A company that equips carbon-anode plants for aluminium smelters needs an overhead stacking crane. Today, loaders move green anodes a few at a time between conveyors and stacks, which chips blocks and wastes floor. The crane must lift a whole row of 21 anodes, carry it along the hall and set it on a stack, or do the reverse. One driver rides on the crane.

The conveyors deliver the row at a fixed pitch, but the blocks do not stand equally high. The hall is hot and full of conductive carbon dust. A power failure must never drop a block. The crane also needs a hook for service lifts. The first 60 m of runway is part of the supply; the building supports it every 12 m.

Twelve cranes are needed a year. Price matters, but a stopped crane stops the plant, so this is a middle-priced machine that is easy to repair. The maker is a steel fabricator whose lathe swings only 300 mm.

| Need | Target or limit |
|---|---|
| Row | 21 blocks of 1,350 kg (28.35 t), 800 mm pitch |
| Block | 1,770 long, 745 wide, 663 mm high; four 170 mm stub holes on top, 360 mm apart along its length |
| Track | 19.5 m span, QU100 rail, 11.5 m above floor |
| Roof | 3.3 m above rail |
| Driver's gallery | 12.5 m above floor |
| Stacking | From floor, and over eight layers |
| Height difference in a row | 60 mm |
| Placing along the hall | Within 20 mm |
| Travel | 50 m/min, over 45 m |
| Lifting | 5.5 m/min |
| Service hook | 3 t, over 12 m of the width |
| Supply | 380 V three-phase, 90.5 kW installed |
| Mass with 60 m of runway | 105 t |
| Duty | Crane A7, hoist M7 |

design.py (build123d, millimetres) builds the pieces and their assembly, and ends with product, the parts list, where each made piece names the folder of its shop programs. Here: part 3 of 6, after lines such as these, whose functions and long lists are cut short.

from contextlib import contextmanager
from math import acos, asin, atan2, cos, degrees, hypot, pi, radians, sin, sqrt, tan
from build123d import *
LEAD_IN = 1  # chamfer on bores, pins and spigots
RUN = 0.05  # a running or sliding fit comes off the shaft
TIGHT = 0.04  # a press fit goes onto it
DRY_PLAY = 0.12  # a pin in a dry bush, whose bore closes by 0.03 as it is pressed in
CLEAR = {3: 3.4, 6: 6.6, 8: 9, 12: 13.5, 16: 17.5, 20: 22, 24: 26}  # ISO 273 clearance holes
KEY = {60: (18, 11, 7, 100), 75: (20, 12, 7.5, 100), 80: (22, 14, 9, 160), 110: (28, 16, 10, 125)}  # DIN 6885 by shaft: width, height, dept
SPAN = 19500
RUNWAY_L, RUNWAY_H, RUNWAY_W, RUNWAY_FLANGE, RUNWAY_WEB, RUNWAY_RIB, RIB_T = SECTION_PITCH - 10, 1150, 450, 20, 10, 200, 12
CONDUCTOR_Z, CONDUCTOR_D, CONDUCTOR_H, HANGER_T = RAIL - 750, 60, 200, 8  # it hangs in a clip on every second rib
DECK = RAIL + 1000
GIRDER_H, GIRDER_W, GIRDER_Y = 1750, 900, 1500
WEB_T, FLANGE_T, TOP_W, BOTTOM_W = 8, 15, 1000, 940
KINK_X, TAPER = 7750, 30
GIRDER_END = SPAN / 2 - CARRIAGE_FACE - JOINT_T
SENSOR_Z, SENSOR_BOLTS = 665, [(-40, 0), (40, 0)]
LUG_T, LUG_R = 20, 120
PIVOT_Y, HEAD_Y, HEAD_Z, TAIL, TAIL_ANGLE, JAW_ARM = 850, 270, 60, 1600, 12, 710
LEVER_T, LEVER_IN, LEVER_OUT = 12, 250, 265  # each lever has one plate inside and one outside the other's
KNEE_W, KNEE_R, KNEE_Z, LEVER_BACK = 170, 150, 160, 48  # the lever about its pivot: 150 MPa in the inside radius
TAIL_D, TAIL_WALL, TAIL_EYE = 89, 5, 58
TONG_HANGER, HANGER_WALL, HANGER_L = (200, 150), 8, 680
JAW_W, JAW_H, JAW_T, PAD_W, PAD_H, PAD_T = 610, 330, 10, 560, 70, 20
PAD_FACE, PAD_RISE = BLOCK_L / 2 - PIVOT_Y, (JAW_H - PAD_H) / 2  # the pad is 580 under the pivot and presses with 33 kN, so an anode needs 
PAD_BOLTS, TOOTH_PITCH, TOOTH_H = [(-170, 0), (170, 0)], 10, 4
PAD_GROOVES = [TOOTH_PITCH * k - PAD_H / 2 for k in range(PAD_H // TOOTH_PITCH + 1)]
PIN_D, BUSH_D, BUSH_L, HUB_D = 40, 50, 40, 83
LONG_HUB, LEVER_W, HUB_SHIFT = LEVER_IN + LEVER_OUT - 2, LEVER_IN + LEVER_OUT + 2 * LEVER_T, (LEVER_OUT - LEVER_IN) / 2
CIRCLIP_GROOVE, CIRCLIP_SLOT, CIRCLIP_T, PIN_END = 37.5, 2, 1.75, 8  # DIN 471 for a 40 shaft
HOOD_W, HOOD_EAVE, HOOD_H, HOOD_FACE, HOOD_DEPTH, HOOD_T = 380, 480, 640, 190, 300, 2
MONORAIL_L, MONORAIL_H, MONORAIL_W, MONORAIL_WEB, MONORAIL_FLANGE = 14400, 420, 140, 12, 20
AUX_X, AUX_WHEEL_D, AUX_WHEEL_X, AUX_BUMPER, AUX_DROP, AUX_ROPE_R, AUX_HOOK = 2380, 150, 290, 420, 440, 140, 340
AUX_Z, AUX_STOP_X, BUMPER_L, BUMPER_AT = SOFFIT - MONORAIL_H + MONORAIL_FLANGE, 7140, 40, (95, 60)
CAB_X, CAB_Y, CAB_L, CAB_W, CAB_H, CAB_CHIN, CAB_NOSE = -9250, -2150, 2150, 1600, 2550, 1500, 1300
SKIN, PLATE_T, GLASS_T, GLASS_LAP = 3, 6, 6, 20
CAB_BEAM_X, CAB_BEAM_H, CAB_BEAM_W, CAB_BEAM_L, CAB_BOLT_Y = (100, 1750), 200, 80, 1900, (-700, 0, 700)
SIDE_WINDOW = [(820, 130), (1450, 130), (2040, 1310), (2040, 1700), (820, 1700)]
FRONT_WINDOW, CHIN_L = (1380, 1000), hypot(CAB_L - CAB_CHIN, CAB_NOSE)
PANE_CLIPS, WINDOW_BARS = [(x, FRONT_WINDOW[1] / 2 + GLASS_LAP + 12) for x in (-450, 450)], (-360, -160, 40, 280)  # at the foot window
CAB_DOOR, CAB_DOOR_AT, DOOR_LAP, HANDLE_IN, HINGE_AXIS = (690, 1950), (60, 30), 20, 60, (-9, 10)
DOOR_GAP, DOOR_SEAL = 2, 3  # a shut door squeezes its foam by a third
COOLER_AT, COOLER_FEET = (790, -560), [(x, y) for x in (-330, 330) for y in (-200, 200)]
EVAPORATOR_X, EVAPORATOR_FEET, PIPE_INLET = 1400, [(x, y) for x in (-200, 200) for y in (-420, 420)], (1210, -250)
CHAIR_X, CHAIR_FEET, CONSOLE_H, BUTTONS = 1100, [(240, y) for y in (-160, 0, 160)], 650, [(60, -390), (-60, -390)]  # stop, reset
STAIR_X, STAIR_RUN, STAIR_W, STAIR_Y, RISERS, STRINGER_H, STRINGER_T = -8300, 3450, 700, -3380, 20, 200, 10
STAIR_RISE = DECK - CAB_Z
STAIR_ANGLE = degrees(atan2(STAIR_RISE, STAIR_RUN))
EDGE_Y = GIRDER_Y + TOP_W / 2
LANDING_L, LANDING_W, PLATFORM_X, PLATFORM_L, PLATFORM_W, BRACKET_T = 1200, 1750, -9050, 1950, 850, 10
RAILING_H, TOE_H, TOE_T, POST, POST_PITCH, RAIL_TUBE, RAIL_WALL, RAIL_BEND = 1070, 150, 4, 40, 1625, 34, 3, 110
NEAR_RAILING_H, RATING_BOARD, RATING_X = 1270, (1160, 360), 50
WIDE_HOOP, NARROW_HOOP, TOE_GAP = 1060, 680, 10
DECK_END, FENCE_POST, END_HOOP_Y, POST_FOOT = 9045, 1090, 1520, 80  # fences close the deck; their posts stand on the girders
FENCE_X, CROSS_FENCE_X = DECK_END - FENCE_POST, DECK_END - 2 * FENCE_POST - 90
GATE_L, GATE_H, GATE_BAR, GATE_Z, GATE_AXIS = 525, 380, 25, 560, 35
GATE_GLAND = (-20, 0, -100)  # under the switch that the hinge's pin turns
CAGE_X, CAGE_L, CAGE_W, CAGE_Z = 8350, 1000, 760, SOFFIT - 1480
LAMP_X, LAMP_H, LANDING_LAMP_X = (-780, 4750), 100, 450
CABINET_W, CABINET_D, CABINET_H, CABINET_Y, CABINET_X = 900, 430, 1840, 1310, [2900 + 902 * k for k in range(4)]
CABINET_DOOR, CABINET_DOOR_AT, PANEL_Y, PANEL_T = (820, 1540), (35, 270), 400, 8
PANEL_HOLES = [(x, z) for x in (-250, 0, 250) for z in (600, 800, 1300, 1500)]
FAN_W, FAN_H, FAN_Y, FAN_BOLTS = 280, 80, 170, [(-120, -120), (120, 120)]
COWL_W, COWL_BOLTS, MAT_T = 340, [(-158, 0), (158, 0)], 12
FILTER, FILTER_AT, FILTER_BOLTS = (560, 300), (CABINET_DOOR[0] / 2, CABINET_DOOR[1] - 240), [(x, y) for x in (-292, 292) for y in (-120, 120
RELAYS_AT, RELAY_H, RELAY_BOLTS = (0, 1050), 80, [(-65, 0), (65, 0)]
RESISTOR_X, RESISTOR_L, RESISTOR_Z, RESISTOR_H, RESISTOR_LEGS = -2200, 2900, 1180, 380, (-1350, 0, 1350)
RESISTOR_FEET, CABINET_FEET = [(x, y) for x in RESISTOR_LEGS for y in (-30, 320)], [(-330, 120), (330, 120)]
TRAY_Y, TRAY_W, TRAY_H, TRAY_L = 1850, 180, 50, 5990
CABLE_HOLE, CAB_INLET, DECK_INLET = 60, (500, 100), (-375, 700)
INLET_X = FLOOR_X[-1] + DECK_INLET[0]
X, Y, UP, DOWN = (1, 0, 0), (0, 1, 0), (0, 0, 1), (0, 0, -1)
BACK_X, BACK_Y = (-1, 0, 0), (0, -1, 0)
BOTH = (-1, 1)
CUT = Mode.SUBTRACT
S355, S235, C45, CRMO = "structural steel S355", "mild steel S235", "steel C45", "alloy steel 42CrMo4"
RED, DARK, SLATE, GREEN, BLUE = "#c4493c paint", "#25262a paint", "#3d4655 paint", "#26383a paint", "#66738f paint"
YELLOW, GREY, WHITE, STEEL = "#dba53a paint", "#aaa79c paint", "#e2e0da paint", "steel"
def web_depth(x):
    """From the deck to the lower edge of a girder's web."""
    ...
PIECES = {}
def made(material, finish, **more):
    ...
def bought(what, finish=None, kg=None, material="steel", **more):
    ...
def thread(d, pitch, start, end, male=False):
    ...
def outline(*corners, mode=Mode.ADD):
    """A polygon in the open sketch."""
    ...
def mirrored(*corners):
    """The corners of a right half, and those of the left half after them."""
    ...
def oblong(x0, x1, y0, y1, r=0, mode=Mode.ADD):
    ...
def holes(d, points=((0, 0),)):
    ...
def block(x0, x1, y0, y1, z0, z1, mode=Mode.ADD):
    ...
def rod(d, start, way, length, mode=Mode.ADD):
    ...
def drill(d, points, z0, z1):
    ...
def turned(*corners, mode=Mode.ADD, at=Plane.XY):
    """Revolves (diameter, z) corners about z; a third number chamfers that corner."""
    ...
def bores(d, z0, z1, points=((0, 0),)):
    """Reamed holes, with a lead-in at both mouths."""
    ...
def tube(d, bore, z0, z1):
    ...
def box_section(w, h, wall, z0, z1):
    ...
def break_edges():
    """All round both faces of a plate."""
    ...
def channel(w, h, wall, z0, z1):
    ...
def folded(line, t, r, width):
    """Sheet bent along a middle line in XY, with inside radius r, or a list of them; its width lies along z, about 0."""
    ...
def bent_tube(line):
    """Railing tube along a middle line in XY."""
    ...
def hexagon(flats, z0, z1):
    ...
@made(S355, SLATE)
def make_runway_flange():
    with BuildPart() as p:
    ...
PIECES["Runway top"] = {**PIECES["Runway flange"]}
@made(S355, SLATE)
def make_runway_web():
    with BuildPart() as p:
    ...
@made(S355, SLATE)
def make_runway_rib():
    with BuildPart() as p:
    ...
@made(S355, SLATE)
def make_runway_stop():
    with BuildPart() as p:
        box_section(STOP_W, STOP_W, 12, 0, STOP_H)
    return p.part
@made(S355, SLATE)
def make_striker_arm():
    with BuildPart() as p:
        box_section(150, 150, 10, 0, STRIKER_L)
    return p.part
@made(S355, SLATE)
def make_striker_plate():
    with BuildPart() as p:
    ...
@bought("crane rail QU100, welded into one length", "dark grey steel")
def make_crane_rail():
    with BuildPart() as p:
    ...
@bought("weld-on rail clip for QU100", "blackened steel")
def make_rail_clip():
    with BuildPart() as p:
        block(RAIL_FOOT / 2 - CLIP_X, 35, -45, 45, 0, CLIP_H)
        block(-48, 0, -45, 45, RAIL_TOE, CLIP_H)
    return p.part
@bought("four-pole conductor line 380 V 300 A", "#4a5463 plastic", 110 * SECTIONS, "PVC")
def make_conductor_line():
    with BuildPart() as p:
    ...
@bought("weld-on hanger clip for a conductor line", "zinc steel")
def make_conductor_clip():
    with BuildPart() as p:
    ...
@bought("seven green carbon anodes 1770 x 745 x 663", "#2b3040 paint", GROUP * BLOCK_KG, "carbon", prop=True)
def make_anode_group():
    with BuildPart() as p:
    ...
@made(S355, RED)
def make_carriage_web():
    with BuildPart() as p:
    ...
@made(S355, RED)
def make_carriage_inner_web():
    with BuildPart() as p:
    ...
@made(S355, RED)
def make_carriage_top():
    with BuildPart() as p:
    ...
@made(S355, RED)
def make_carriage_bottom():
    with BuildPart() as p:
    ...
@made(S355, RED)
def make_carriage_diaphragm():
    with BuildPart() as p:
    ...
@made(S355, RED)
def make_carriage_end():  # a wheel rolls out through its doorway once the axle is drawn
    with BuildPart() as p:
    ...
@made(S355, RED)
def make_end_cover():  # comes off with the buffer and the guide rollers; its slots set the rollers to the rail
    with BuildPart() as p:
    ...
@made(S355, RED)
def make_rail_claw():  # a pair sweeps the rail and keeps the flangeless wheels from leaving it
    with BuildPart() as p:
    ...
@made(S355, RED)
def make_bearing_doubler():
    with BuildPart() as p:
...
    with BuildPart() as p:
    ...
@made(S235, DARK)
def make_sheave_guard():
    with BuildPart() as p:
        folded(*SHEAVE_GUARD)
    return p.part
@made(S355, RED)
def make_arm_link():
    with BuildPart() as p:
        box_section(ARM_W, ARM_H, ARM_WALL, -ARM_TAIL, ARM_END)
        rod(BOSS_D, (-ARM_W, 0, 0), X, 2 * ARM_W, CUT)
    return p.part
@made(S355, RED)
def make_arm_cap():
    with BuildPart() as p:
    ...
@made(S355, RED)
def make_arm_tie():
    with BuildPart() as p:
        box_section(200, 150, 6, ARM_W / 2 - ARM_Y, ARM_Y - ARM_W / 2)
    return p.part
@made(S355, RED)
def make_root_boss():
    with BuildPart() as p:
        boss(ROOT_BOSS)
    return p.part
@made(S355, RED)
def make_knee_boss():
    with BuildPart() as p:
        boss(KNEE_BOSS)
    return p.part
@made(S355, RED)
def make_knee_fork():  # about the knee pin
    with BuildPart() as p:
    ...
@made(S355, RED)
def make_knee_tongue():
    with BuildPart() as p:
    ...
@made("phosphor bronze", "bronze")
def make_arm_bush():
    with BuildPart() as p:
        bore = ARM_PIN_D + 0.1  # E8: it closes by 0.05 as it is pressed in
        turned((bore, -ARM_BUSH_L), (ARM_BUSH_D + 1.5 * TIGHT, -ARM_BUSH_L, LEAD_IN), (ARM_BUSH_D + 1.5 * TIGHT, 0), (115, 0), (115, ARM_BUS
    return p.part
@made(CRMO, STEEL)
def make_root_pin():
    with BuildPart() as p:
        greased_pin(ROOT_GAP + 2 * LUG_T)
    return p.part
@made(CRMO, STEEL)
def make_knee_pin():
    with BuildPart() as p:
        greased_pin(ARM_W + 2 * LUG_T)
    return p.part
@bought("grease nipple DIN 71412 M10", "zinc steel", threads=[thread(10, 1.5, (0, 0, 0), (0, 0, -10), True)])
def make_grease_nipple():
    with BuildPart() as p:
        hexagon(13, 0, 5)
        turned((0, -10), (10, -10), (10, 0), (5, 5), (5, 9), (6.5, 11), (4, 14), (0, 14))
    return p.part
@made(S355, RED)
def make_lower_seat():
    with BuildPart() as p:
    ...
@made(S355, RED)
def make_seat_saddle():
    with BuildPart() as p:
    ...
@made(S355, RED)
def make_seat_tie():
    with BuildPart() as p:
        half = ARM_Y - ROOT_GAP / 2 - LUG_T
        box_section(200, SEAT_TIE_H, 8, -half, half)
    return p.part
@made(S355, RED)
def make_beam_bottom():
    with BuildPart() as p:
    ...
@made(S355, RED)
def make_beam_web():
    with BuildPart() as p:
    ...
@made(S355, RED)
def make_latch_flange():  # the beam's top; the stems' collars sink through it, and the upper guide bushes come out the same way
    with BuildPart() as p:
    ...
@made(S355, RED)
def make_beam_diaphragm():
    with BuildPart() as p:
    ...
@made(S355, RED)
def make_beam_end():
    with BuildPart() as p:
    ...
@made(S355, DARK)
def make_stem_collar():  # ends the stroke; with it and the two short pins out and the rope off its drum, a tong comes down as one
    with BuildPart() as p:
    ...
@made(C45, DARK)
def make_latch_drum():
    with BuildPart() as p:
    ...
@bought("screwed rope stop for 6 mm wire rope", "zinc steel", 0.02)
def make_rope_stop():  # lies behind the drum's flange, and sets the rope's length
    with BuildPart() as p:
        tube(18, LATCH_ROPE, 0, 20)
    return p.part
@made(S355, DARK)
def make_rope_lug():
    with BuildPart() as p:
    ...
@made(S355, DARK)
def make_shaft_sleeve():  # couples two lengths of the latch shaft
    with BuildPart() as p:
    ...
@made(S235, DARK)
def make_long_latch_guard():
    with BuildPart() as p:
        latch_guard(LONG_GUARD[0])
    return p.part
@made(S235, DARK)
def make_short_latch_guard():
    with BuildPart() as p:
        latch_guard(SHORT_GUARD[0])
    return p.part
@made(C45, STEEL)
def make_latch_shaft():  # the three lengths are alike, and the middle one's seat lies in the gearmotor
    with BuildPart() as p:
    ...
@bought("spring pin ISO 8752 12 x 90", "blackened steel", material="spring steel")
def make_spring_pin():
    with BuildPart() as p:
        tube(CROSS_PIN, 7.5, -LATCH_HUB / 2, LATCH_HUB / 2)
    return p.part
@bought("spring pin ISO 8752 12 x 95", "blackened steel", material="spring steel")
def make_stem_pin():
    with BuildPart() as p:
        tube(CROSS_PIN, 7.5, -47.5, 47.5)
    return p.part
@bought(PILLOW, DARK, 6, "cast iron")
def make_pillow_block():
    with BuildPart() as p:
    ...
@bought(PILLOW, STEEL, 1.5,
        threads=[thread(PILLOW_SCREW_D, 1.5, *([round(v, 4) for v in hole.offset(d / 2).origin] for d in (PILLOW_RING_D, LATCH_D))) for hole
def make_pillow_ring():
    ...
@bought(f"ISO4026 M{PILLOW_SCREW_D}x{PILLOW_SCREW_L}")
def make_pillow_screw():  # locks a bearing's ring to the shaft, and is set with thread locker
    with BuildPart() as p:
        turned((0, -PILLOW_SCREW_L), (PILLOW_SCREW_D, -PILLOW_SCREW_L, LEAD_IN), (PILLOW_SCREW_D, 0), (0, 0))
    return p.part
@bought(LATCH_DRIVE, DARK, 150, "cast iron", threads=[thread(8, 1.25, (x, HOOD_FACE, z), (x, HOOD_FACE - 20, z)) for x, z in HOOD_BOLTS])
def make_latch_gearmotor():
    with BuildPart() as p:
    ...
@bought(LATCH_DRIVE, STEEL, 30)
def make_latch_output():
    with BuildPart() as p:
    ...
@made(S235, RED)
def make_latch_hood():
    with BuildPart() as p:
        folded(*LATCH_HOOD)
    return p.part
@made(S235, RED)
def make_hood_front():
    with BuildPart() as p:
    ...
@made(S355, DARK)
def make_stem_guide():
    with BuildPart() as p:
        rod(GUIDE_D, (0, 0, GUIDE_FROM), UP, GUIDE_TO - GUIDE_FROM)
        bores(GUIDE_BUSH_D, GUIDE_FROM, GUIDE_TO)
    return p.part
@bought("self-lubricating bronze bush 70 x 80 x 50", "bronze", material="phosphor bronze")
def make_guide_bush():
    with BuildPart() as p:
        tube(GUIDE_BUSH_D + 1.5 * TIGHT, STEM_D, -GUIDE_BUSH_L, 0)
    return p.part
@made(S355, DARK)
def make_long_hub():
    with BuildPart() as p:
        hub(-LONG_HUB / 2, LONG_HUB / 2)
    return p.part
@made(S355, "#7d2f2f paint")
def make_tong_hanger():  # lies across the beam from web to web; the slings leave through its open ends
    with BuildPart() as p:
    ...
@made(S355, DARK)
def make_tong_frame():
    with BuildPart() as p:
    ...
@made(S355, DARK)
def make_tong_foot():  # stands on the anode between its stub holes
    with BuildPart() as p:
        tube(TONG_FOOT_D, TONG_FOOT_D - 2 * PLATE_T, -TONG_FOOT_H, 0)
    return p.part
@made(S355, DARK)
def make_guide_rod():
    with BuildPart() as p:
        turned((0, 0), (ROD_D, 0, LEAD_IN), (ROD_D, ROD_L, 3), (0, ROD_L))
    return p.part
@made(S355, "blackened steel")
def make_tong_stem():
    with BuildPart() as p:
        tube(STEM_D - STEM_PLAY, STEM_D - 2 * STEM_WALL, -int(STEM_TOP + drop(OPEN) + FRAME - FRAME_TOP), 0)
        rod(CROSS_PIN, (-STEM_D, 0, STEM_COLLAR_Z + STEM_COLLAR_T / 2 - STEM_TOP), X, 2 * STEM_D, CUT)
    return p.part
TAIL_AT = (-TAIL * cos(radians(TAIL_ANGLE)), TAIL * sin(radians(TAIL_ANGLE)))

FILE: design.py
@made(S355, DARK)
def make_tong_lever():
    with BuildPart() as p:
        back, toe = PAD_FACE + PAD_T + JAW_T, -JAW_ARM - JAW_H / 2 + 15
        across, shoulder = (Vector(corner).rotate(Axis.Z, -TAIL_ANGLE) for corner in ((0, TAIL_EYE), (170, LEVER_BACK)))
        with BuildSketch():
            with BuildLine():
                edge = Polyline(Vector(TAIL_AT) - across, (back, -KNEE_Z), (back, toe), (back + 20, toe), (back + KNEE_W, -KNEE_Z), shoulder, Vector(TAIL_AT) + across)
                ThreePointArc(edge @ 1, Vector(TAIL_AT) * (1 + TAIL_EYE / TAIL), edge @ 0)
            make_face()
            fillet(vertices().filter_by_position(Axis.Y, -KNEE_Z - 1, 60).filter_by_position(Axis.X, 100, 300), 120)
            fillet(vertices().sort_by_distance((back, -KNEE_Z))[0], KNEE_R)
            holes(TAIL_D, [TAIL_AT])
        extrude(amount=LEVER_T / 2, both=True)
        bores(PIN_D, -LEVER_T / 2, LEVER_T / 2)
    return p.part


@made(S355, DARK)
def make_tail_tube():  # joins a lever's two plates, and lies in the bight of its slings
    with BuildPart() as p:
        tube(TAIL_D, TAIL_D - 2 * TAIL_WALL, -LEVER_W / 2, LEVER_W / 2)
    return p.part


@made(S355, DARK)
def make_jaw_plate():
    with BuildPart() as p:
        with BuildSketch():
            RectangleRounded(JAW_W, JAW_H, 25)
            holes(CLEAR[12], [(x, y - PAD_RISE) for x, y in PAD_BOLTS])
        extrude(amount=JAW_T)
    return p.part


@made("wear steel 450 HB", "blackened steel")
def make_jaw_pad():  # seven teeth bite into the carbon
    with BuildPart() as p:
        with BuildSketch():
            Rectangle(PAD_W, PAD_H)
            holes(12, PAD_BOLTS)
        extrude(amount=PAD_T)
        with BuildSketch(Plane.YZ):
            for y in PAD_GROOVES:
                outline((y - TOOTH_H, PAD_T), (y, PAD_T - TOOTH_H), (y + TOOTH_H, PAD_T))
        extrude(amount=PAD_W / 2, both=True, mode=CUT)
    return p.part


def tong_pin(grip):
    """It floats in bushes and plates, between two circlips."""
    d, clip = PIN_D - DRY_PLAY, grip / 2 + 0.3
    end = [(d, clip), (CIRCLIP_GROOVE, clip), (CIRCLIP_GROOVE, clip + CIRCLIP_SLOT), (d, clip + CIRCLIP_SLOT), (d, clip + PIN_END, LEAD_IN), (0, clip + PIN_END)]
    turned(*end, *((c[0], -c[1], *c[2:]) for c in end[::-1]))


@made(CRMO, "blackened steel")
def make_long_pin():
    with BuildPart() as p:
        tong_pin(LEVER_W)
    return p.part


@made(CRMO, "blackened steel")
def make_short_pin():
    with BuildPart() as p:
        tong_pin(TONG_HANGER[0])
    return p.part


@bought("self-lubricating bronze bush 40 x 50 x 40", "bronze", material="phosphor bronze")
def make_tong_bush():
    with BuildPart() as p:
        tube(BUSH_D + TIGHT, PIN_D, -BUSH_L, 0)
    return p.part


@bought("retaining clip DIN 471 40 x 1.75", "blackened steel", material="spring steel", flexible=True)
def make_circlip():
    with BuildPart() as p:
        tube(47, CIRCLIP_GROOVE, 0, CIRCLIP_T)
        block(0, 30, -1.5, 1.5, 0, CIRCLIP_T, CUT)
    return p.part


# ---------------------------------------------------------------- auxiliary hoist


@made(S355, RED)
def make_monorail_web():
    with BuildPart() as p:
        with BuildSketch():
            oblong(-MONORAIL_L / 2, MONORAIL_L / 2, 0, MONORAIL_H - MONORAIL_FLANGE)
            holes(8, [(x, AUX_LINE_H) for x in AUX_LINE_X])
        extrude(amount=MONORAIL_WEB / 2, both=True)
    return p.part


@made(S355, RED)
def make_monorail_flange():
    with BuildPart() as p:
        with BuildSketch():
            Rectangle(MONORAIL_L, MONORAIL_W)
        extrude(amount=MONORAIL_FLANGE)
        break_edges()
    return p.part


@made(S355, RED)
def make_monorail_stop():
    with BuildPart() as p:
        with BuildSketch():
            oblong(MONORAIL_WEB / 2, 130, 0, 160)
            holes(10, [BUMPER_AT])
        extrude(amount=LUG_T / 2, both=True)
    return p.part


@bought("rubber buffer 50 x 40 with an M10 stud", "black rubber", 0.12, "rubber NBR", threads=[thread(10, 1.5, (0, 0, 0), (0, 0, -18), True)])
def make_trolley_bumper():
    with BuildPart() as p:
        turned((0, -18), (10, -18), (10, 0), (50, 0), (50, BUMPER_L, 4), (0, BUMPER_L))
    return p.part


AUX_HOIST = "electric wire rope hoist CD1 3 t x 12 m with trolley, 380 V, motors 4.5 kW and 0.4 kW with brakes, reducers and limit switches"


@bought(AUX_HOIST, DARK, 290)
def make_auxiliary_hoist():  # about the middle of the rail's running face
    with BuildPart() as p:
        axis = Plane((0, 0, -AUX_DROP), Y, X)
        turned((0, -690), (330, -690, 40), (330, -420), (400, -420), (400, 380), (320, 380), (320, 680), (280, 680), (280, 790, 30), (0, 790), at=axis)
        block(-380, 380, -105, 105, -AUX_DROP + 150, -AUX_DROP + 230)
        for x in (-AUX_WHEEL_X, AUX_WHEEL_X):
            for s in BOTH:
                with BuildSketch(Plane((x, s * 95, 0), X, BACK_Y)):
                    half = AUX_BUMPER - AUX_WHEEL_X
                    outline(*mirrored((70, -AUX_DROP + 220), (half, -20), (half, 130), (70, 180)))
                extrude(amount=10, both=True)
                rod(40 + RUN, (x, s * 80, AUX_WHEEL_D / 2), (0, s, 0), 30, CUT)
            rod(60, (x, -85, -MONORAIL_FLANGE - 31), Y, 170)  # keeps the trolley from lifting
        rod(170, (AUX_WHEEL_X, 105, -70), Y, 300)  # trolley motor
        block(-200, 200, 180, 330, -AUX_DROP - 100, -AUX_DROP + 160)  # contactor box
        block(-30, 30, 180, 220, -AUX_DROP + 160, 300)  # collector mast
        block(-30, 30, MONORAIL_WEB / 2 + 40.2, 220, 260, 300)
        rod(2 * AUX_ROPE_R + 40, (-340.1, 0, -AUX_DROP), X, 680.2, CUT)
        rod(60 + RUN, (-400, 0, -AUX_DROP), X, 800, CUT)
        block(-300, 300, -AUX_ROPE_R - 15, AUX_ROPE_R + 15, -AUX_DROP - 210, -AUX_DROP, CUT)
    return p.part


@bought(AUX_HOIST, STEEL, 6)
def make_trolley_wheel():
    with BuildPart() as p:
        turned((0, 30), (AUX_WHEEL_D, 30, 3), (AUX_WHEEL_D, MONORAIL_W / 2 + 0.5), (180, MONORAIL_W / 2 + 0.5), (180, 84.9), (40, 84.9), (40, 105.1), (60, 105.1), (60, 118), (0, 118))
    return p.part


@bought(AUX_HOIST, STEEL, 45)
def make_auxiliary_drum():
    with BuildPart() as p:
        Cylinder(AUX_ROPE_R - 7, 680)
        Cylinder(30, 790)
    return p.part


@bought("hook block 3 t", DARK, 22)
def make_hook_block():  # about its sheave's axis
    with BuildPart() as p:
        rod(2 * AUX_ROPE_R - 14, (-45, 0, 0), X, 90)
        block(-45, 45, -40, 40, -185, -100)
        block(-15, 15, -40, 40, -160, -AUX_ROPE_R + 7, CUT)
        rod(50, (0, 0, -185), DOWN, 25)
        with BuildSketch(Plane.XZ):
            with Locations((0, -270)):
                Circle(75)
            holes(76, [(0, -262)])
            outline((0, -262), (40, -190), (90, -240), mode=CUT)
        extrude(amount=18, both=True)
    return p.part


# ---------------------------------------------------------------- cab


def cab_side():
    outline((0, 0), (CAB_CHIN, 0), (CAB_L, CAB_NOSE), (CAB_L, CAB_H), (0, CAB_H))
    outline(*SIDE_WINDOW, mode=CUT)


def doorway(at, size):
    oblong(at[0] + DOOR_LAP, at[0] + size[0] - DOOR_LAP, at[1] + DOOR_LAP, at[1] + size[1] - DOOR_LAP, 15, CUT)


def door_leaf(size):
    oblong(0, size[0], 0, size[1], 10)
    holes(16.3, [(size[0] - HANDLE_IN, 0.6 * size[1])])

@made(S235, RED)
def make_cab_door_wall():
    with BuildPart() as p:
        with BuildSketch():
            cab_side()
            doorway(CAB_DOOR_AT, CAB_DOOR)
        extrude(amount=SKIN / 2, both=True)
    return p.part


@made(S235, RED)
def make_cab_side_wall():
    with BuildPart() as p:
        with BuildSketch():
            cab_side()
        extrude(amount=SKIN / 2, both=True)
    return p.part


@made(S235, RED)
def make_cab_back():
    with BuildPart() as p:
        with BuildSketch():
            oblong(SKIN - CAB_W / 2, CAB_W / 2 - SKIN, 0, CAB_H)
        extrude(amount=SKIN)
    return p.part


@made(S235, RED)
def make_cab_front():
    with BuildPart() as p:
        with BuildSketch():
            Rectangle(CAB_W - 2 * SKIN, CAB_H - CAB_NOSE)
            RectangleRounded(*FRONT_WINDOW, 40, mode=CUT)
        extrude(amount=-SKIN)
    return p.part


@made(S235, RED)
def make_cab_chin():
    with BuildPart() as p:
        with BuildSketch():
            Rectangle(CAB_W - 2 * SKIN, int(CHIN_L) - 4)
            RectangleRounded(*FRONT_WINDOW, 40, mode=CUT)
            holes(CLEAR[6], [(x, s * y) for s in BOTH for x, y in PANE_CLIPS])
        extrude(amount=-SKIN)
    return p.part


@made(S235, DARK)
def make_window_bar():  # keeps the driver's feet and knees off the foot window
    with BuildPart() as p:
        box_section(POST, POST, 3, 10 - CAB_W / 2, CAB_W / 2 - 10)
    return p.part


@bought("glazing clamp for 6 mm glass, 80 long", "zinc steel")
def make_pane_clip():
    with BuildPart() as p:
        block(-40, 40, -10, 14, 0, GLASS_T)
        block(-40, 40, -30, 14, GLASS_T, GLASS_T + 4)
        Hole(CLEAR[6] / 2)
    return p.part


@made(S235, RED)
def make_cab_floor():  # runs on as the landing at the door
    with BuildPart() as p:
        edge, end = -EDGE_Y - LANDING_W - CAB_Y, STAIR_X - CAB_X + 300
        with BuildSketch():
            outline((-10, edge), (end, edge), (end, -CAB_W / 2 - 10), (CAB_CHIN + 10, -CAB_W / 2 - 10), (CAB_CHIN + 10, CAB_W / 2 + 10), (-10, CAB_W / 2 + 10))
            holes(6, [(CHAIR_X + x, y) for x, y in CHAIR_FEET])
        extrude(amount=-PLATE_T)
    return p.part


@made(S235, RED)
def make_cab_joist():
    with BuildPart() as p:
        box_section(80, 80, 5, -EDGE_Y - LANDING_W - CAB_Y, CAB_W / 2)
    return p.part


@made(S235, RED)
def make_cab_roof():
    with BuildPart() as p:
        with BuildSketch():
            oblong(-20, CAB_L + 20, -CAB_W / 2 - 20, CAB_W / 2 + 20, 20)
            holes(CLEAR[20], [(x + CAB_BEAM_W / 2 + 5, y) for x in CAB_BEAM_X for y in CAB_BOLT_Y])
            holes(CABLE_HOLE, [CAB_INLET, PIPE_INLET])
            holes(6, [(EVAPORATOR_X + x, y) for x, y in EVAPORATOR_FEET])
            holes(6, [(COOLER_AT[0] + x, COOLER_AT[1] + y) for x, y in COOLER_FEET])
        extrude(amount=PLATE_T)
    return p.part


@made(S355, RED)
def make_cab_beam():
    with BuildPart() as p:
        channel(CAB_BEAM_H, CAB_BEAM_W, 8, -CAB_W / 2, CAB_BEAM_L - CAB_W / 2)
        for y in CAB_BOLT_Y:
            rod(CLEAR[20], (0, CAB_BEAM_W / 2 + 5, y), BACK_X, CAB_BEAM_H, CUT)
    return p.part


CAB_POST_X = CAB_X + CAB_BEAM_X[0] + CAB_BEAM_W / 2
CAB_POST_H = GIRDER_H - web_depth(CAB_POST_X) - FLANGE_T / cos(radians(TAPER))


@made(S355, RED)
def make_cab_hanger():  # mitred to the girder's taper
    with BuildPart() as p:
        box_section(60, 120, 6, 0, CAB_POST_H + 60)
        split(bisect_by=Plane((0, 0, CAB_POST_H), z_dir=(sin(radians(TAPER)), 0, cos(radians(TAPER)))), keep=Keep.BOTTOM)
    return p.part


@bought("laminated safety glass 6 mm, cut to the side window", "clear", material="glass")
def make_side_pane():
    with BuildPart() as p:
        with BuildSketch():
            outline(*SIDE_WINDOW)
            offset(amount=GLASS_LAP)
        extrude(amount=GLASS_T / 2, both=True)
    return p.part


@bought("laminated safety glass 6 mm, 1420 x 1040", "clear", material="glass")
def make_front_pane():
    with BuildPart() as p:
        with BuildSketch():
            RectangleRounded(FRONT_WINDOW[0] + 2 * GLASS_LAP, FRONT_WINDOW[1] + 2 * GLASS_LAP, 60)
        extrude(amount=GLASS_T)
    return p.part


@made(S235, RED)
def make_cab_door():
    with BuildPart() as p:
        with BuildSketch():
            door_leaf(CAB_DOOR)
        extrude(amount=SKIN)
    return p.part


def door_seal(size):
    with BuildSketch() as strip:
        oblong(3, size[0] - 3, 3, size[1] - 3, 10)
        oblong(DOOR_LAP - 2, size[0] - DOOR_LAP + 2, DOOR_LAP - 2, size[1] - DOOR_LAP + 2, mode=CUT)
    extrude(strip.sketch, amount=DOOR_SEAL)


@bought("self-adhesive foam seal 15 x 3, 5.2 m", "black rubber", material="EPDM foam")
def make_cab_door_seal():
    with BuildPart() as p:
        door_seal(CAB_DOOR)
    return p.part


@made(S235, WHITE)
def make_cab_plate():
    with BuildPart() as p:
        with BuildSketch():
            RectangleRounded(460, 350, 20)
        extrude(amount=HOOD_T)
    return p.part


@bought("weld-on hinge 100 with a stop", RED)
def make_hinge_post():
    with BuildPart() as p:
        x, z = HINGE_AXIS
        rod(8, (x, -50, z), Y, 100)
        for y in (-50, 20):
            rod(16, (x, y, z), Y, 30)
            block(x - 22, x, y, y + 30, 0, 5)
        block(x - 22, x - 13.5, -50, 50, 0, 35)  # stops the leaf at 120 degrees
    return p.part


@bought("weld-on hinge 100 with a stop", RED)
def make_hinge_leaf():
    with BuildPart() as p:
        x, z = HINGE_AXIS
        rod(16, (x, -19.8, z), Y, 39.6)
        block(x, 30, -19.8, 19.8, DOOR_GAP + SKIN, 9)
        rod(8.1, (x, -20, z), Y, 40, CUT)
    return p.part


@bought("quarter-turn door handle", "chrome", 0.2, "zinc", threads=[thread(6, 1, (0, 0, -11), (0, 0, 4))])
def make_door_handle():
    with BuildPart() as p:
        turned((0, -3.2), (16, -3.2), (16, 0), (36, 0), (36, 8, 2), (20, 8), (20, 45), (0, 45))
        block(-10, 10, -120, 0, 33, 45)
        block(-5, 5, -5, 5, -11, -3.2)
        rod(6, (0, 0, -11), UP, 15, CUT)
    return p.part


@bought("tongue for a quarter-turn handle, with an inside release", "zinc steel")
def make_door_cam():
    with BuildPart() as p:
        rod(28, (0, 0, -11.2), UP, 8)
        block(0, HANDLE_IN, -10, 10, -11.2, -DOOR_GAP - 0.1 - 2 * SKIN)
        rod(14, (28, 0, -11.2), DOWN, 35)
        block(-5.05, 5.05, -5.05, 5.05, -12, 0, CUT)
    return p.part


@bought("outdoor unit of a split air conditioner 380 V 2 kW", WHITE, 60)
def make_air_conditioner():
    with BuildPart() as p:
        block(-470, 470, -170, 170, 8, 590)
        fillet(edges().filter_by(Axis.Z), 20)
        for x, _ in COOLER_FEET[::2]:
            block(x - 30, x + 30, -225, 225, 0, 8)
        drill(CLEAR[6], COOLER_FEET, 0, 8)
    return p.part


@bought("outdoor unit of a split air conditioner 380 V 2 kW", DARK, 2)
def make_cooler_grille():
    with BuildPart() as p:
        block(-410, 100, -176, -170, 50, 550)
        for k in range(10):
            block(-410, 100, -186, -176, 65 + 50 * k, 85 + 50 * k)
    return p.part


@bought("ceiling unit of a split air conditioner, with condensate pump", WHITE, 16)
def make_evaporator():
    with BuildPart() as p:
        block(-250, 250, -400, 400, -200, 0)
        block(-230, 230, -440, 440, -8, 0)
        for k in range(3):
            block(220, 250, -330, 330, 40 * k - 170, 40 * k - 145, CUT)  # outlet
        for k in range(6):
            block(45 * k - 200, 45 * k - 175, -330, 330, -200, -185, CUT)  # return
        drill(CABLE_HOLE + 20, [(PIPE_INLET[0] - EVAPORATOR_X, PIPE_INLET[1])], -40, 0)
        drill(CLEAR[6], EVAPORATOR_FEET, -8, 0)
    return p.part


@bought("crane control chair with two joysticks and a touch panel, 24 V", "#33363c plastic", 85, threads=[thread(22, 1.5, (*at, CONSOLE_H), (*at, CONSOLE_H - 20)) for at in BUTTONS])
def make_control_chair():
    with BuildPart() as p:
        block(-270, 270, -200, 200, 0, 8)
        rod(160, (0, 0, 8), UP, 350)
        block(-250, 200, -480, 480, 350, 460)
        block(-270, -170, -240, 240, 460, 1100)
        for s in BOTH:
            block(-200, 270, s * 290, s * 480, 460, CONSOLE_H)
            turned((0, 0), (70, 0), (20, 50), (20, 110), (45, 120), (45, 170, 10), (0, 170), at=Plane((190, s * 390, CONSOLE_H), X, UP))
        block(240, 270, 300, 480, CONSOLE_H, 900)
        drill(22, BUTTONS, CONSOLE_H - 25, CONSOLE_H)
        drill(CLEAR[6], CHAIR_FEET, 0, 8)
    return p.part


@bought("emergency stop button 22 mm, two break contacts", "red plastic", 0.1, "PA6", threads=[thread(22, 1.5, (0, 0, 0), (0, 0, -15), True)])
def make_stop_button():
    with BuildPart() as p:
        turned((0, -15), (22, -15), (22, 0), (30, 0), (30, 20), (44, 20), (44, 34, 5), (0, 34))
    return p.part


@bought("push button 22 mm, one make contact", "blue plastic", 0.05, "PA6", threads=[thread(22, 1.5, (0, 0, 0), (0, 0, -15), True)])
def make_reset_button():
    with BuildPart() as p:
        turned((0, -15), (22, -15), (22, 0), (30, 0), (30, 18, 1), (22, 18), (22, 21), (0, 21))
    return p.part


@bought("emergency stop button in a box, IP65, two break contacts", "red plastic", 0.3, "PA6")
def make_stop_station():
    with BuildPart() as p:
        switch_case()
        turned((0, 60), (30, 60), (30, 75), (44, 75), (44, 89, 5), (0, 89))
    return p.part


@made(S235, GREY)
def make_station_plate():
    with BuildPart() as p:
        with BuildSketch():
            RectangleRounded(110, 60, 8)
            holes(8, SENSOR_BOLTS)
        extrude(amount=BRACKET_T)
    return p.part


# ---------------------------------------------------------------- stair, landings, railings and cage


@made(S235, RED)
def make_stair_stringer():
    with BuildPart() as p:
        wide = STRINGER_H / sin(radians(STAIR_ANGLE))
        with BuildSketch():
            outline((0, 0), (wide, 0), (STAIR_RUN, STAIR_RISE - STRINGER_H / cos(radians(STAIR_ANGLE))), (STAIR_RUN, STAIR_RISE))
        extrude(amount=STRINGER_T / 2, both=True)
        break_edges()
    return p.part


STAIR_TREAD = ([(0, -40), (0, 0), (160, 0), (160, 35)], TOE_T, 5, STAIR_W)


@made(S235, RED)
def make_stair_tread():
    with BuildPart() as p:
        folded(*STAIR_TREAD)
    return p.part


@made(S235, RED)
def make_stair_post():
    with BuildPart() as p:
        box_section(POST, POST, 3, -120, RAILING_H)
    return p.part


STAIR_RAIL_L = round(hypot(STAIR_RUN, STAIR_RISE), -2) - 100


@made(S235, YELLOW)
def make_stair_rail():
    with BuildPart() as p:
        tube(42, 36, 0, STAIR_RAIL_L)
    return p.part


@made(S235, GREY)
def make_stair_knee_rail():
    with BuildPart() as p:
        with BuildSketch():
            oblong(200, STAIR_RAIL_L - 100, -POST / 2, POST / 2, 10)
        extrude(amount=WEB_T / 2, both=True)
    return p.part


@bought("tube plug for 42 x 3", "black plastic", 0.01, "LDPE")
def make_rail_plug():
    with BuildPart() as p:
        turned((0, -18), (36 + TIGHT, -18, LEAD_IN), (36 + TIGHT, 0), (42, 0), (42, 5, 2), (0, 5))
    return p.part


def hoop_line(width):
    return [(-width / 2, 0), (-width / 2, RAILING_H - RAIL_TUBE / 2), (width / 2, RAILING_H - RAIL_TUBE / 2), (width / 2, 0)]


@made(S235, GREY)
def make_wide_hoop():
    with BuildPart() as p:
        bent_tube(hoop_line(WIDE_HOOP))
    return p.part


@made(S235, GREY)
def make_narrow_hoop():
    with BuildPart() as p:
        bent_tube(hoop_line(NARROW_HOOP))
    return p.part


@made(S235, GREY)
def make_wide_knee_rail():
    with BuildPart() as p:
        with BuildSketch():
            Rectangle(WIDE_HOOP + RAIL_TUBE, POST)
        extrude(amount=TOE_T)
    return p.part


@made(S235, GREY)
def make_narrow_knee_rail():
    with BuildPart() as p:
        with BuildSketch():
            Rectangle(NARROW_HOOP + RAIL_TUBE, POST)
        extrude(amount=TOE_T)
    return p.part


def kick_plate(width):
    oblong(-width / 2, width / 2, TOE_GAP, TOE_H)


@made(S235, RED)
def make_wide_kick_plate():
    with BuildPart() as p:
        with BuildSketch():
            kick_plate(WIDE_HOOP + RAIL_TUBE)
        extrude(amount=SKIN)
    return p.part


@made(S235, RED)
def make_narrow_kick_plate():
    with BuildPart() as p:
        with BuildSketch():
            kick_plate(NARROW_HOOP + RAIL_TUBE)
        extrude(amount=SKIN)
    return p.part


@made(S235, RED)
def make_fence_kick_plate():
    with BuildPart() as p:
        with BuildSketch():
            kick_plate(2 * FENCE_POST + POST)
            with Locations((INLET_X - FENCE_X, TOE_GAP)):
                SlotOverall(80, 30, mode=CUT)  # for the cables to the arm
        extrude(amount=SKIN)
    return p.part


@made(S235, GREY)
def make_fence_rail():
    with BuildPart() as p:
        box_section(POST, POST, 3, -FENCE_POST - POST / 2, FENCE_POST + POST / 2)
    return p.part


@made(S235, GREY)
def make_post_foot():
    with BuildPart() as p:
        with BuildSketch():
            RectangleRounded(POST_FOOT, POST_FOOT, 6)
        extrude(amount=PLATE_T)
    return p.part


GATE = "self-closing safety gate 500 with a weld-on spring hinge and its safety switch, two positive-break contacts"


@bought(GATE, GREY, 2.5)
def make_gate_hinge():
    with BuildPart() as p:
        block(-GATE_AXIS, PLATE_T - GATE_AXIS, -50, 45, -10, GATE_H + 10)
        for z in (-10, GATE_H + 0.2):
            block(-GATE_AXIS, 15, -15, 15, z, z + 9.8)
        rod(12, (0, 0, -10), UP, GATE_H + 20)
        block(-GATE_AXIS, -GATE_BAR / 2, -50, -30, 0, GATE_BAR)  # stops the leaf at 90 degrees
        block(-GATE_AXIS, 15, -15, 15, GATE_GLAND[2], -10)  # the switch
    return p.part


@bought(GATE, GREY, 3)
def make_gate_leaf():  # opens towards the deck only
    with BuildPart() as p:
        half = GATE_BAR / 2
        block(-half, GATE_L, -half, half, 0, GATE_H)
        block(half, GATE_L - GATE_BAR, -half, half, GATE_BAR, GATE_H - GATE_BAR, CUT)
        drill(12.1, [(0, 0)], 0, GATE_H)
    return p.part

PIECES["Porch hoop"] = {**PIECES["Narrow hoop"], "finish": RED}
PIECES["Porch knee rail"] = {**PIECES["Narrow knee rail"], "finish": RED}


@made(S235, GREY)
def make_railing_post():
    with BuildPart() as p:
        box_section(POST, POST, 3, 0, RAILING_H - POST)
    return p.part


@made(S235, GREY)
def make_tall_post():
    with BuildPart() as p:
        box_section(POST, POST, 3, 0, NEAR_RAILING_H - POST)
    return p.part


@made(S235, GREY)
def make_railing_rail():
    with BuildPart() as p:
        box_section(POST, POST, 3, 1, 3 * POST_PITCH - 1)
    return p.part


TOE_RIGHT = (STAIR_X + STAIR_RUN + LANDING_L, GIRDER_END)
TOE_LEFT = (PLATFORM_X + PLATFORM_L, STAIR_X + STAIR_RUN)


@made(S235, RED)
def make_toe_board():
    with BuildPart() as p:
        with BuildSketch():
            oblong(*TOE_RIGHT, -FLANGE_T, TOE_H)
            holes(CLEAR[12], [(x, LAMP_H) for x in LAMP_X])
        extrude(amount=TOE_T)
        break_edges()
    return p.part


@made(S235, RED)
def make_short_toe_board():
    with BuildPart() as p:
        with BuildSketch():
            oblong(*TOE_LEFT, -FLANGE_T, TOE_H)
        extrude(amount=TOE_T)
    return p.part


@made(S235, RED)
def make_far_toe_board():  # ends at the cage's ladder
    with BuildPart() as p:
        with BuildSketch():
            oblong(-GIRDER_END, CAGE_X - CAGE_L / 2 - 50, -FLANGE_T, TOE_H)
        extrude(amount=-TOE_T)
        break_edges()
    return p.part


@made(S235, RED)
def make_landing_toe_board():
    with BuildPart() as p:
        with BuildSketch():
            oblong(0, LANDING_L, -PLATE_T, TOE_H)
            holes(CLEAR[12], [(LANDING_LAMP_X, LAMP_H)])
        extrude(amount=TOE_T)
    return p.part


@made(S235, RED)
def make_landing_plate():
    with BuildPart() as p:
        with BuildSketch():
            oblong(0, LANDING_L, -LANDING_W, 0)
        extrude(amount=-PLATE_T)
    return p.part


@made(S235, RED)
def make_platform_plate():
    with BuildPart() as p:
        with BuildSketch():
            oblong(0, PLATFORM_L, -PLATFORM_W, 0)
            holes(CABLE_HOLE, [(CAB_X + CAB_INLET[0] - PLATFORM_X, CAB_Y + CAB_INLET[1] + EDGE_Y)])
        extrude(amount=-PLATE_T)
    return p.part


@made(S355, RED)
def make_bracket_pad():  # spreads a bracket's load over the web
    with BuildPart() as p:
        with BuildSketch():
            oblong(-50, 50, -500, -22, 15)
        extrude(amount=WEB_T)
    return p.part


def bracket(reach, depth):
    """From its pad on a girder's web, round the lip of the top flange, out under a plate that is flush with the deck."""
    lip = (TOP_W - GIRDER_W) / 2 - WEB_T
    outline((0, -depth), (lip + reach - 10, -90), (lip + reach - 10, -PLATE_T), (lip + 10, -PLATE_T), (lip + 10, -30), (0, -30))


@made(S235, RED)
def make_landing_bracket():
    with BuildPart() as p:
        with BuildSketch():
            bracket(LANDING_W, 480)
        extrude(amount=BRACKET_T / 2, both=True)
    return p.part


@made(S235, RED)
def make_platform_bracket():
    with BuildPart() as p:
        with BuildSketch():
            bracket(PLATFORM_W, 220)
        extrude(amount=BRACKET_T / 2, both=True)
    return p.part


@made(S235, WHITE)
def make_rating_board():
    with BuildPart() as p:
        with BuildSketch():
            RectangleRounded(*RATING_BOARD, 15)
        extrude(amount=HOOD_T)
    return p.part


@bought("LED floodlight 380 V 150 W", WHITE, 4, "aluminium")
def make_floodlight():
    with BuildPart() as p:
        block(-25, 25, -40, 25, 0, 8)
        block(-25, 25, -40, -25, 0, 130)
        turned((0, 0), (90, 0), (90, 90), (190, 230), (0, 230), at=Plane((0, -35, 120), X, BACK_Y))
        drill(CLEAR[12], [(0, 0)], 0, 8)
    return p.part


@made(S235, RED)
def make_cage_post():
    with BuildPart() as p:
        box_section(POST, POST, 3, 0, DECK - CAGE_Z + RAILING_H)
    return p.part


@made(S235, RED)
def make_cage_floor():
    with BuildPart() as p:
        with BuildSketch():
            RectangleRounded(CAGE_L + POST + 20, CAGE_W + POST + 20, 10)
        extrude(amount=-PLATE_T)
    return p.part


@made(S235, RED)
def make_cage_rail():
    with BuildPart() as p:
        box_section(25, 25, 2.5, (POST - CAGE_L) / 2, (CAGE_L - POST) / 2)
    return p.part


@made(S235, RED)
def make_cage_rung():
    with BuildPart() as p:
        box_section(25, 25, 2.5, (POST - CAGE_W) / 2, (CAGE_W - POST) / 2)
    return p.part


COLLECTOR_X = SPAN / 2 - RUNWAY_WEB / 2 - RUNWAY_RIB - CONDUCTOR_D - 200
ISOLATOR_BOLTS = [(-440, 100), (440, 100)]


@made(S235, DARK)
def make_collector_plate():  # carries the isolator, and the collector on its arm
    with BuildPart() as p:
        arm = COLLECTOR_X - CAGE_X
        with BuildSketch():
            oblong(-CAGE_L / 2 - 10, CAGE_L / 2 + 10, -200, 400, 10)
            oblong(0, arm + 70, -80, 80, 10)
            holes(8, ISOLATOR_BOLTS + [(arm + x, y) for x, y in SENSOR_BOLTS])
        extrude(amount=BRACKET_T)
    return p.part


@bought("four-pole sprung current collector 300 A", "#d9b52c plastic", 6, "PA6")
def make_collector():
    with BuildPart() as p:
        block(-55, 55, -95, 95, -8, 0)
        block(-20, 20, -95, 95, -70, -8)
        for y in (-75, -25, 25, 75):
            block(20, 229.9, y - 6, y + 6, -70, -30)
        drill(CLEAR[8], SENSOR_BOLTS, -8, 0)
    return p.part


@bought("fused main isolator 380 V 315 A in its box", DARK, 35)
def make_isolator():
    with BuildPart() as p:
        block(-460, 460, 60, 140, -8, 0)
        block(-410, 410, -180, 380, -220, 0)
        drill(CLEAR[8], ISOLATOR_BOLTS, -8, 0)
    return p.part


# ---------------------------------------------------------------- switchgear


CABINET_SIDE = (CABINET_W - SKIN) / 2
CABINET_SHELL = ([(CABINET_SIDE, SKIN), (CABINET_SIDE, CABINET_D), (-CABINET_SIDE, CABINET_D), (-CABINET_SIDE, SKIN)], SKIN, 4, CABINET_H)
CABLE_SLOT, CABLE_SLOT_Z = (700, 110), 170


@made(S235, RED)
def make_cabinet_shell():
    with BuildPart() as p:
        folded(*CABINET_SHELL)
        with BuildSketch(Plane((0, CABINET_D, CABLE_SLOT_Z - CABINET_H / 2), X, Y)):
            RectangleRounded(*CABLE_SLOT, 20)
        extrude(amount=SKIN, both=True, mode=CUT)
    return p.part


@made(S235, RED)
def make_cabinet_front():
    with BuildPart() as p:
        with BuildSketch():
            oblong(0, CABINET_W, 0, CABINET_H)
            doorway(CABINET_DOOR_AT, CABINET_DOOR)
        extrude(amount=-SKIN)
    return p.part


@made(S235, RED)
def make_cabinet_floor():
    with BuildPart() as p:
        with BuildSketch():
            oblong(-CABINET_W / 2, CABINET_W / 2, -5, CABINET_D + 8)
            holes(CLEAR[12], CABINET_FEET)
        extrude(amount=PLATE_T)
    return p.part


@made(S235, RED)
def make_cabinet_roof():
    with BuildPart() as p:
        with BuildSketch():
            oblong(-CABINET_W / 2, CABINET_W / 2, -60, CABINET_D + 30)
            holes(CLEAR[8], [(x, FAN_Y + y) for x, y in FAN_BOLTS])
            holes(CLEAR[6], [(x, FAN_Y + y) for x, y in COWL_BOLTS])
            with Locations((0, FAN_Y)):
                with GridLocations(0, 16, 1, 14):
                    Rectangle(220, 11, mode=CUT)  # the fan's outlet
        extrude(amount=SKIN)
    return p.part


@bought("axial fan 280 x 80, 380 V 110 W, 1600 m3/h", "black plastic", 3.5, "aluminium", threads=[thread(8, 1.25, (*hole, 0), (*hole, -20)) for hole in FAN_BOLTS])
def make_cabinet_fan():
    with BuildPart() as p:
        with BuildSketch():
            Rectangle(FAN_W, FAN_W)
            holes(FAN_W - 20)
            Circle(45)
            Rectangle(FAN_W, 6)
            Rectangle(6, FAN_W)
        extrude(amount=-FAN_H)
        drill(8, FAN_BOLTS, -20, 0)
    return p.part


@bought("self-adhesive foam cable grommet 700 x 110, slit", "black rubber", material="EPDM foam")
def make_cable_grommet():  # its two lips close round the cables
    with BuildPart() as p:
        with BuildSketch():
            RectangleRounded(CABLE_SLOT[0] + 30, CABLE_SLOT[1] + 30, 20)
        extrude(amount=4)
        with BuildSketch():
            RectangleRounded(CABLE_SLOT[0] - 1, CABLE_SLOT[1] - 1, 20)
        extrude(amount=-6)
        with BuildSketch():
            Rectangle(CABLE_SLOT[0] - 20, 1)
        extrude(amount=6, both=True, mode=CUT)
    return p.part


@made(S235, RED)
def make_cabinet_door():
    with BuildPart() as p:
        with BuildSketch():
            door_leaf(CABINET_DOOR)
            with Locations(FILTER_AT):
                RectangleRounded(FILTER[0] - 20, FILTER[1] - 20, 10, mode=CUT)
                holes(CLEAR[6], FILTER_BOLTS)
        extrude(amount=SKIN)
    return p.part


@bought("self-adhesive foam seal 15 x 3, 4.7 m", "black rubber", material="EPDM foam")
def make_cabinet_door_seal():
    with BuildPart() as p:
        door_seal(CABINET_DOOR)
    return p.part


INLET_FILTER, ROOF_COWL = "inlet louvre 610 x 350, IP54, with a G4 mat", "roof cowl 380 x 380, IP54, with a G3 mat"


@bought(INLET_FILTER, "#d8d6cf plastic", 1.2, "ABS", threads=[thread(6, 1, (*hole, 0), (*hole, 14)) for hole in FILTER_BOLTS])
def make_inlet_louvre():
    with BuildPart() as p:
        with BuildSketch():
            RectangleRounded(FILTER[0] + 50, FILTER[1] + 50, 10)
            with GridLocations(0, 30, 1, 10):
                Rectangle(FILTER[0], 20, mode=CUT)
        extrude(amount=MAT_T + 10)
        Box(*FILTER, 2 * MAT_T, mode=CUT)
        drill(6, FILTER_BOLTS, 0, 14)
    return p.part


@bought(INLET_FILTER, "white plastic", 0.05, "felt")
def make_inlet_mat():
    with BuildPart() as p:
        with BuildSketch():
            Rectangle(*FILTER)
        extrude(amount=MAT_T)
    return p.part


@bought(ROOF_COWL, RED, 3.5, threads=[thread(6, 1, (*hole, 0), (*hole, 14)) for hole in COWL_BOLTS])
def make_roof_cowl():  # the air leaves downward, under its skirt
    with BuildPart() as p:
        neck, lid, inside = COWL_W / 2, COWL_W / 2 + 20, FAN_W / 2
        block(-lid, lid, -lid, lid, 25, 62)
        block(2 - lid, lid - 2, 2 - lid, lid - 2, 25, 60, CUT)
        block(-neck, neck, -neck, neck, 0, 60)
        block(-inside, inside, -inside, inside, 0, 60, CUT)
        block(-neck, neck, -inside, inside, 25, 60, CUT)
        block(-inside, inside, -neck, neck, 25, 60, CUT)
        drill(6, COWL_BOLTS, 0, 14)
    return p.part


@bought(ROOF_COWL, "white plastic", 0.03, "felt")
def make_cowl_mat():
    with BuildPart() as p:
        block(-FAN_W / 2, FAN_W / 2, -FAN_W / 2, FAN_W / 2, 10, 10 + MAT_T)
    return p.part


@made(S235, GREY)
def make_mounting_panel():
    with BuildPart() as p:
        with BuildSketch():
            oblong(SKIN - CABINET_W / 2, CABINET_W / 2 - SKIN, 400, 1700)
            holes(8, PANEL_HOLES)
            holes(6, [(RELAYS_AT[0] + x, RELAYS_AT[1] + y) for x, y in RELAY_BOLTS])
        extrude(amount=-PANEL_T)
    return p.part


def device(w, fixing, depth):
    """A case on a back plate, with a screw hole above and below it."""
    block(-w / 2, w / 2, -fixing / 2 - 15, fixing / 2 + 15, 0, 8)
    block(-w / 2, w / 2, 20 - fixing / 2, fixing / 2 - 20, 8, depth)
    block(-w / 4, w / 4, 0, fixing / 4, depth, depth + 10)
    drill(CLEAR[8], [(0, s * fixing / 2) for s in BOTH], 0, 8)


@bought("inverter 380 V 75 kW 150 A, 225 A peak, with brake chopper and safe torque off", "#33363c plastic", 48, "PC-ABS")
def make_hoist_inverter():
    with BuildPart() as p:
        device(340, 700, 320)
    return p.part


@bought("inverter 380 V 30 kW 60 A, 90 A peak, with brake chopper and safe torque off", "#33363c plastic", 24, "PC-ABS")
def make_travel_inverter():
    with BuildPart() as p:
        device(240, 700, 250)
    return p.part


@bought("circuit breaker 380 V 250 A", "#33363c plastic", 3, "PA6")
def make_main_breaker():
    with BuildPart() as p:
        device(110, 200, 110)
    return p.part


@bought("circuit breaker 380 V 63 A", "#33363c plastic", 1.5, "PA6")
def make_travel_breaker():
    with BuildPart() as p:
        device(90, 200, 100)
    return p.part


@bought("circuit breaker 380 V 25 A, 50 kA", "#33363c plastic", 1.2, "PA6")
def make_feeder_breaker():
    with BuildPart() as p:
        device(80, 200, 100)
    return p.part


@bought("circuit breaker 380 V 16 A with residual current trip", "#d8d6cf plastic", 0.6, "PA6")
def make_service_breaker():
    with BuildPart() as p:
        device(100, 200, 90)
    return p.part


@bought("angled cable lug 35 mm2, M12", "copper", material="copper")
def make_earth_lug():
    with BuildPart() as p:
        block(-13, 48, -13, 13, 0, PLATE_T)
        rod(15, (40, 0, 0), UP, 40)
        drill(CLEAR[12], [(0, 0)], 0, PLATE_T)
    return p.part


@bought("weld-on earth terminal M8", "zinc steel", 0.03)
def make_earth_stud():
    with BuildPart() as p:
        rod(16, (0, 0, 0), UP, 10)
        hexagon(13, 10, 20)
    return p.part


@bought("self-adhesive cable grommet 60", "black rubber", material="rubber EPDM")
def make_round_grommet():
    with BuildPart() as p:
        turned((50, -10), (CABLE_HOLE - 0.5, -10), (CABLE_HOLE - 0.5, 0), (76, 0), (76, 4), (50, 4))
    return p.part


@bought("contactor 380 V 265 A, coil 380 V with a 24 V 20 mA control input, mirror contact", "#d8d6cf plastic", 6, "PA6")
def make_main_contactor():
    with BuildPart() as p:
        device(150, 200, 200)
    return p.part


@bought("reversing contactor 380 V 25 A with motor protection, coils 24 V", "#d8d6cf plastic", 1, "PA6")
def make_small_contactor():
    with BuildPart() as p:
        device(90, 200, 120)
    return p.part


@bought("power supply 380 V to 24 V 10 A", "aluminium", 1.5, "aluminium")
def make_power_supply():
    with BuildPart() as p:
        device(80, 200, 130)
    return p.part


@bought("safety PLC 24 V with encoder, analogue and radio modules", "#33363c plastic", 2, "PC-ABS")
def make_controller():
    with BuildPart() as p:
        device(260, 200, 120)
    return p.part


@bought("safety relay 24 V, PL e, six two-channel inputs, monitored reset, four force-guided outputs", "#d9b52c plastic", 0.6, "PA6")
def make_safety_relay():
    with BuildPart() as p:
        device(135, 200, 120)
    return p.part


@bought("four force-guided relays 24 V 6 A in plug-in sockets, on a top-hat rail EN 60715 35 x 7.5", "#d8d6cf plastic", 0.5, "PA6")
def make_brake_relays():  # lift a drive's brakes only while its inverter, the controller and the safety relay all agree
    with BuildPart() as p:
        block(-80, 80, -17.5, 17.5, 0, 7.5)
        block(-80, 80, -12.5, 12.5, 1, 7.5, CUT)
        for x in (-33, -11, 11, 33):
            block(x - 10.5, x + 10.5, -RELAY_H / 2, RELAY_H / 2, 7.5, 35)
            block(x - 7, x + 7, -20, 20, 35, 65)
        drill(CLEAR[6], RELAY_BOLTS, 0, 1)
    return p.part


@bought("braking resistor bank 3 x 25 kW in one louvred case, on its stand", "#34382f paint", 420)
def make_braking_resistor():  # the air comes in from below
    with BuildPart() as p:
        half, depth = RESISTOR_L / 2, CABINET_D - 10
        block(-half, half, 0, depth, RESISTOR_Z, RESISTOR_Z + RESISTOR_H)
        chamfer(edges().filter_by(Axis.X).group_by(Axis.Z)[-1], 40)
        for z in range(RESISTOR_Z + 40, RESISTOR_Z + RESISTOR_H - 70, 60):
            block(60 - half, half - 60, 0, 20, z, z + 30, CUT)
        for x in RESISTOR_LEGS:
            block(x - 40, x + 40, -60, depth, 0, PLATE_T)
            for y in (0, depth - POST):
                block(x - POST / 2, x + POST / 2, y, y + POST, PLATE_T, RESISTOR_Z)
        drill(CLEAR[12], RESISTOR_FEET, 0, PLATE_T)
    return p.part


@made(S235, GREY)
def make_cable_tray():
    with BuildPart() as p:
        channel(TRAY_W, TRAY_H, SKIN, -TRAY_L / 2, TRAY_L / 2)
    return p.part


AUX_LINE_X, AUX_LINE_H = [3400 * k for k in range(-2, 3)], 335


@bought("seven-pole conductor rail 380 V 40 A", "#3f7a4c plastic", 30, "PVC")
def make_trolley_line():
    with BuildPart() as p:
        block(-AUX_STOP_X + 200, AUX_STOP_X - 200, -90, 20, 0, 8)
        block(-AUX_STOP_X + 200, AUX_STOP_X - 200, -90, -20, 8, 40)
        drill(CLEAR[8], [(x, 0) for x in AUX_LINE_X], 0, 8)
    return p.part


# ---------------------------------------------------------------- keys


for shaft in (60, 80, 110):
    PIECES["Key {}x{}".format(*KEY[shaft])] = {"bought": "parallel key DIN 6885 A {0} x {1} x {3}".format(*KEY[shaft]), "finish": STEEL, "material": C45}

# ---------------------------------------------------------------- putting it together, in the order of assembly

PLACES, BODIES, JOINS, JOINTS, LOOPS, COUPLES, STOPS, DRIVES = {}, {}, [], [], [], [], [], []
ORDER, GROUPS = [], []
open_body, open_steps = ["runway"], [ORDER]
HALVES = [Location(), Rot(0, 0, 180)]
ENDS = [Location(), Rot(180, 0, 0)]
ABOUT, OVER = HALVES[1], ENDS[1]


def on(origin, z_dir, x_dir=None):
    return Plane(origin, x_dir, z_dir).location


def front(x=0, y=0, z=0):
    """Upright, facing the viewer."""
    return on((x, y, z), BACK_Y, X)


def side(x=0, y=0, z=0):
    """Upright, facing to the right."""
    return on((x, y, z), X, Y)


def along(x, y, z):
    """A shaft to the right, with its key on top."""
    return on((x, y, z), X, UP)


def point(place, x=0, y=0, z=0):
    return [round(v, 4) for v in (place * Pos(x, y, z)).position]


def pointing(place, way=UP):
    return tuple(round(v, 6) + 0.0 for v in (place * Pos(way)).position - place.position)


def join(kind, these, those):
    """Joins two lists of copies in their order; the shorter list is shared out over the longer."""
    n = max(len(these), len(those))
    JOINS.extend([these[k * len(these) // n], those[k * len(those) // n], kind] for k in range(n))


def put(piece, places, way=UP, travel=400, **joins):
    """Fits copies of a piece to the open body. They come from way, in their own axes. Gives their names."""
    names, steps, before = [], {}, PLACES.setdefault(piece, [])
    for place in places if isinstance(places, list) else [places]:
        before.append(place)
        names.append(f"{piece}-{len(before)}")
        steps.setdefault(pointing(place, way), []).append(names[-1])
    BODIES.setdefault(open_body[-1], []).extend(names)
    open_steps[-1] += [{"put": these, "from": whence, "travel": travel} for whence, these in steps.items()]
    for kind, others in joins.items():
        join(kind, names, others)
    return names


def screw(d, length, face, points=((0, 0),), z=0):
    PIECES[f"Bolt M{d}x{length}"] = {"bought": f"ISO4017 M{d}x{length}"}
    return put(f"Bolt M{d}x{length}", [face * Pos(x, y, z) for x, y in points], UP, length + 10)


def nut(d, face, points=((0, 0),), z=0):
    PIECES[f"Nut M{d}"] = {"bought": f"ISO4032 M{d}"}
    return put(f"Nut M{d}", [face * Pos(x, y, z) for x, y in points], UP, 2 * d)


@contextmanager
def body(name):
    open_body.append(name)
    yield
    open_body.pop()


@contextmanager
def group(name, way, travel):
    """What is built aside, and then fitted as one."""
    GROUPS.append(name)
    label = f"{name} {GROUPS.count(name)}"
    open_steps.append([])
    yield
    steps = open_steps.pop()
    open_steps[-1] += [{"group": label, "steps": steps}, {"put": ["@" + label], "from": way, "travel": travel}]


@contextmanager
def unit(way, travel=400):
    """The parts of a bought unit go in together."""
    open_steps.append([])
    yield
    names = [name for step in open_steps.pop() for name in step["put"]]
    open_steps[-1].append({"put": names, "from": way, "travel": travel})


def by_path(*moves):
    """The last step takes several straight moves, given from its place outward."""
    open_steps[-1][-1] = {"put": open_steps[-1][-1]["put"], "path": moves}


def from_clear(*moves):
    """The last step starts further away."""
    last = open_steps[-1][-1]
    by_path([round(last["travel"] * v, 3) for v in last["from"]], *moves)


def joint(name, kind, parent, place, way=UP, moves=None, **more):
    JOINTS.append({"name": name, "type": kind, "on": parent, "moves": moves or name, "at": point(place), "axis": pointing(place, way), **more})
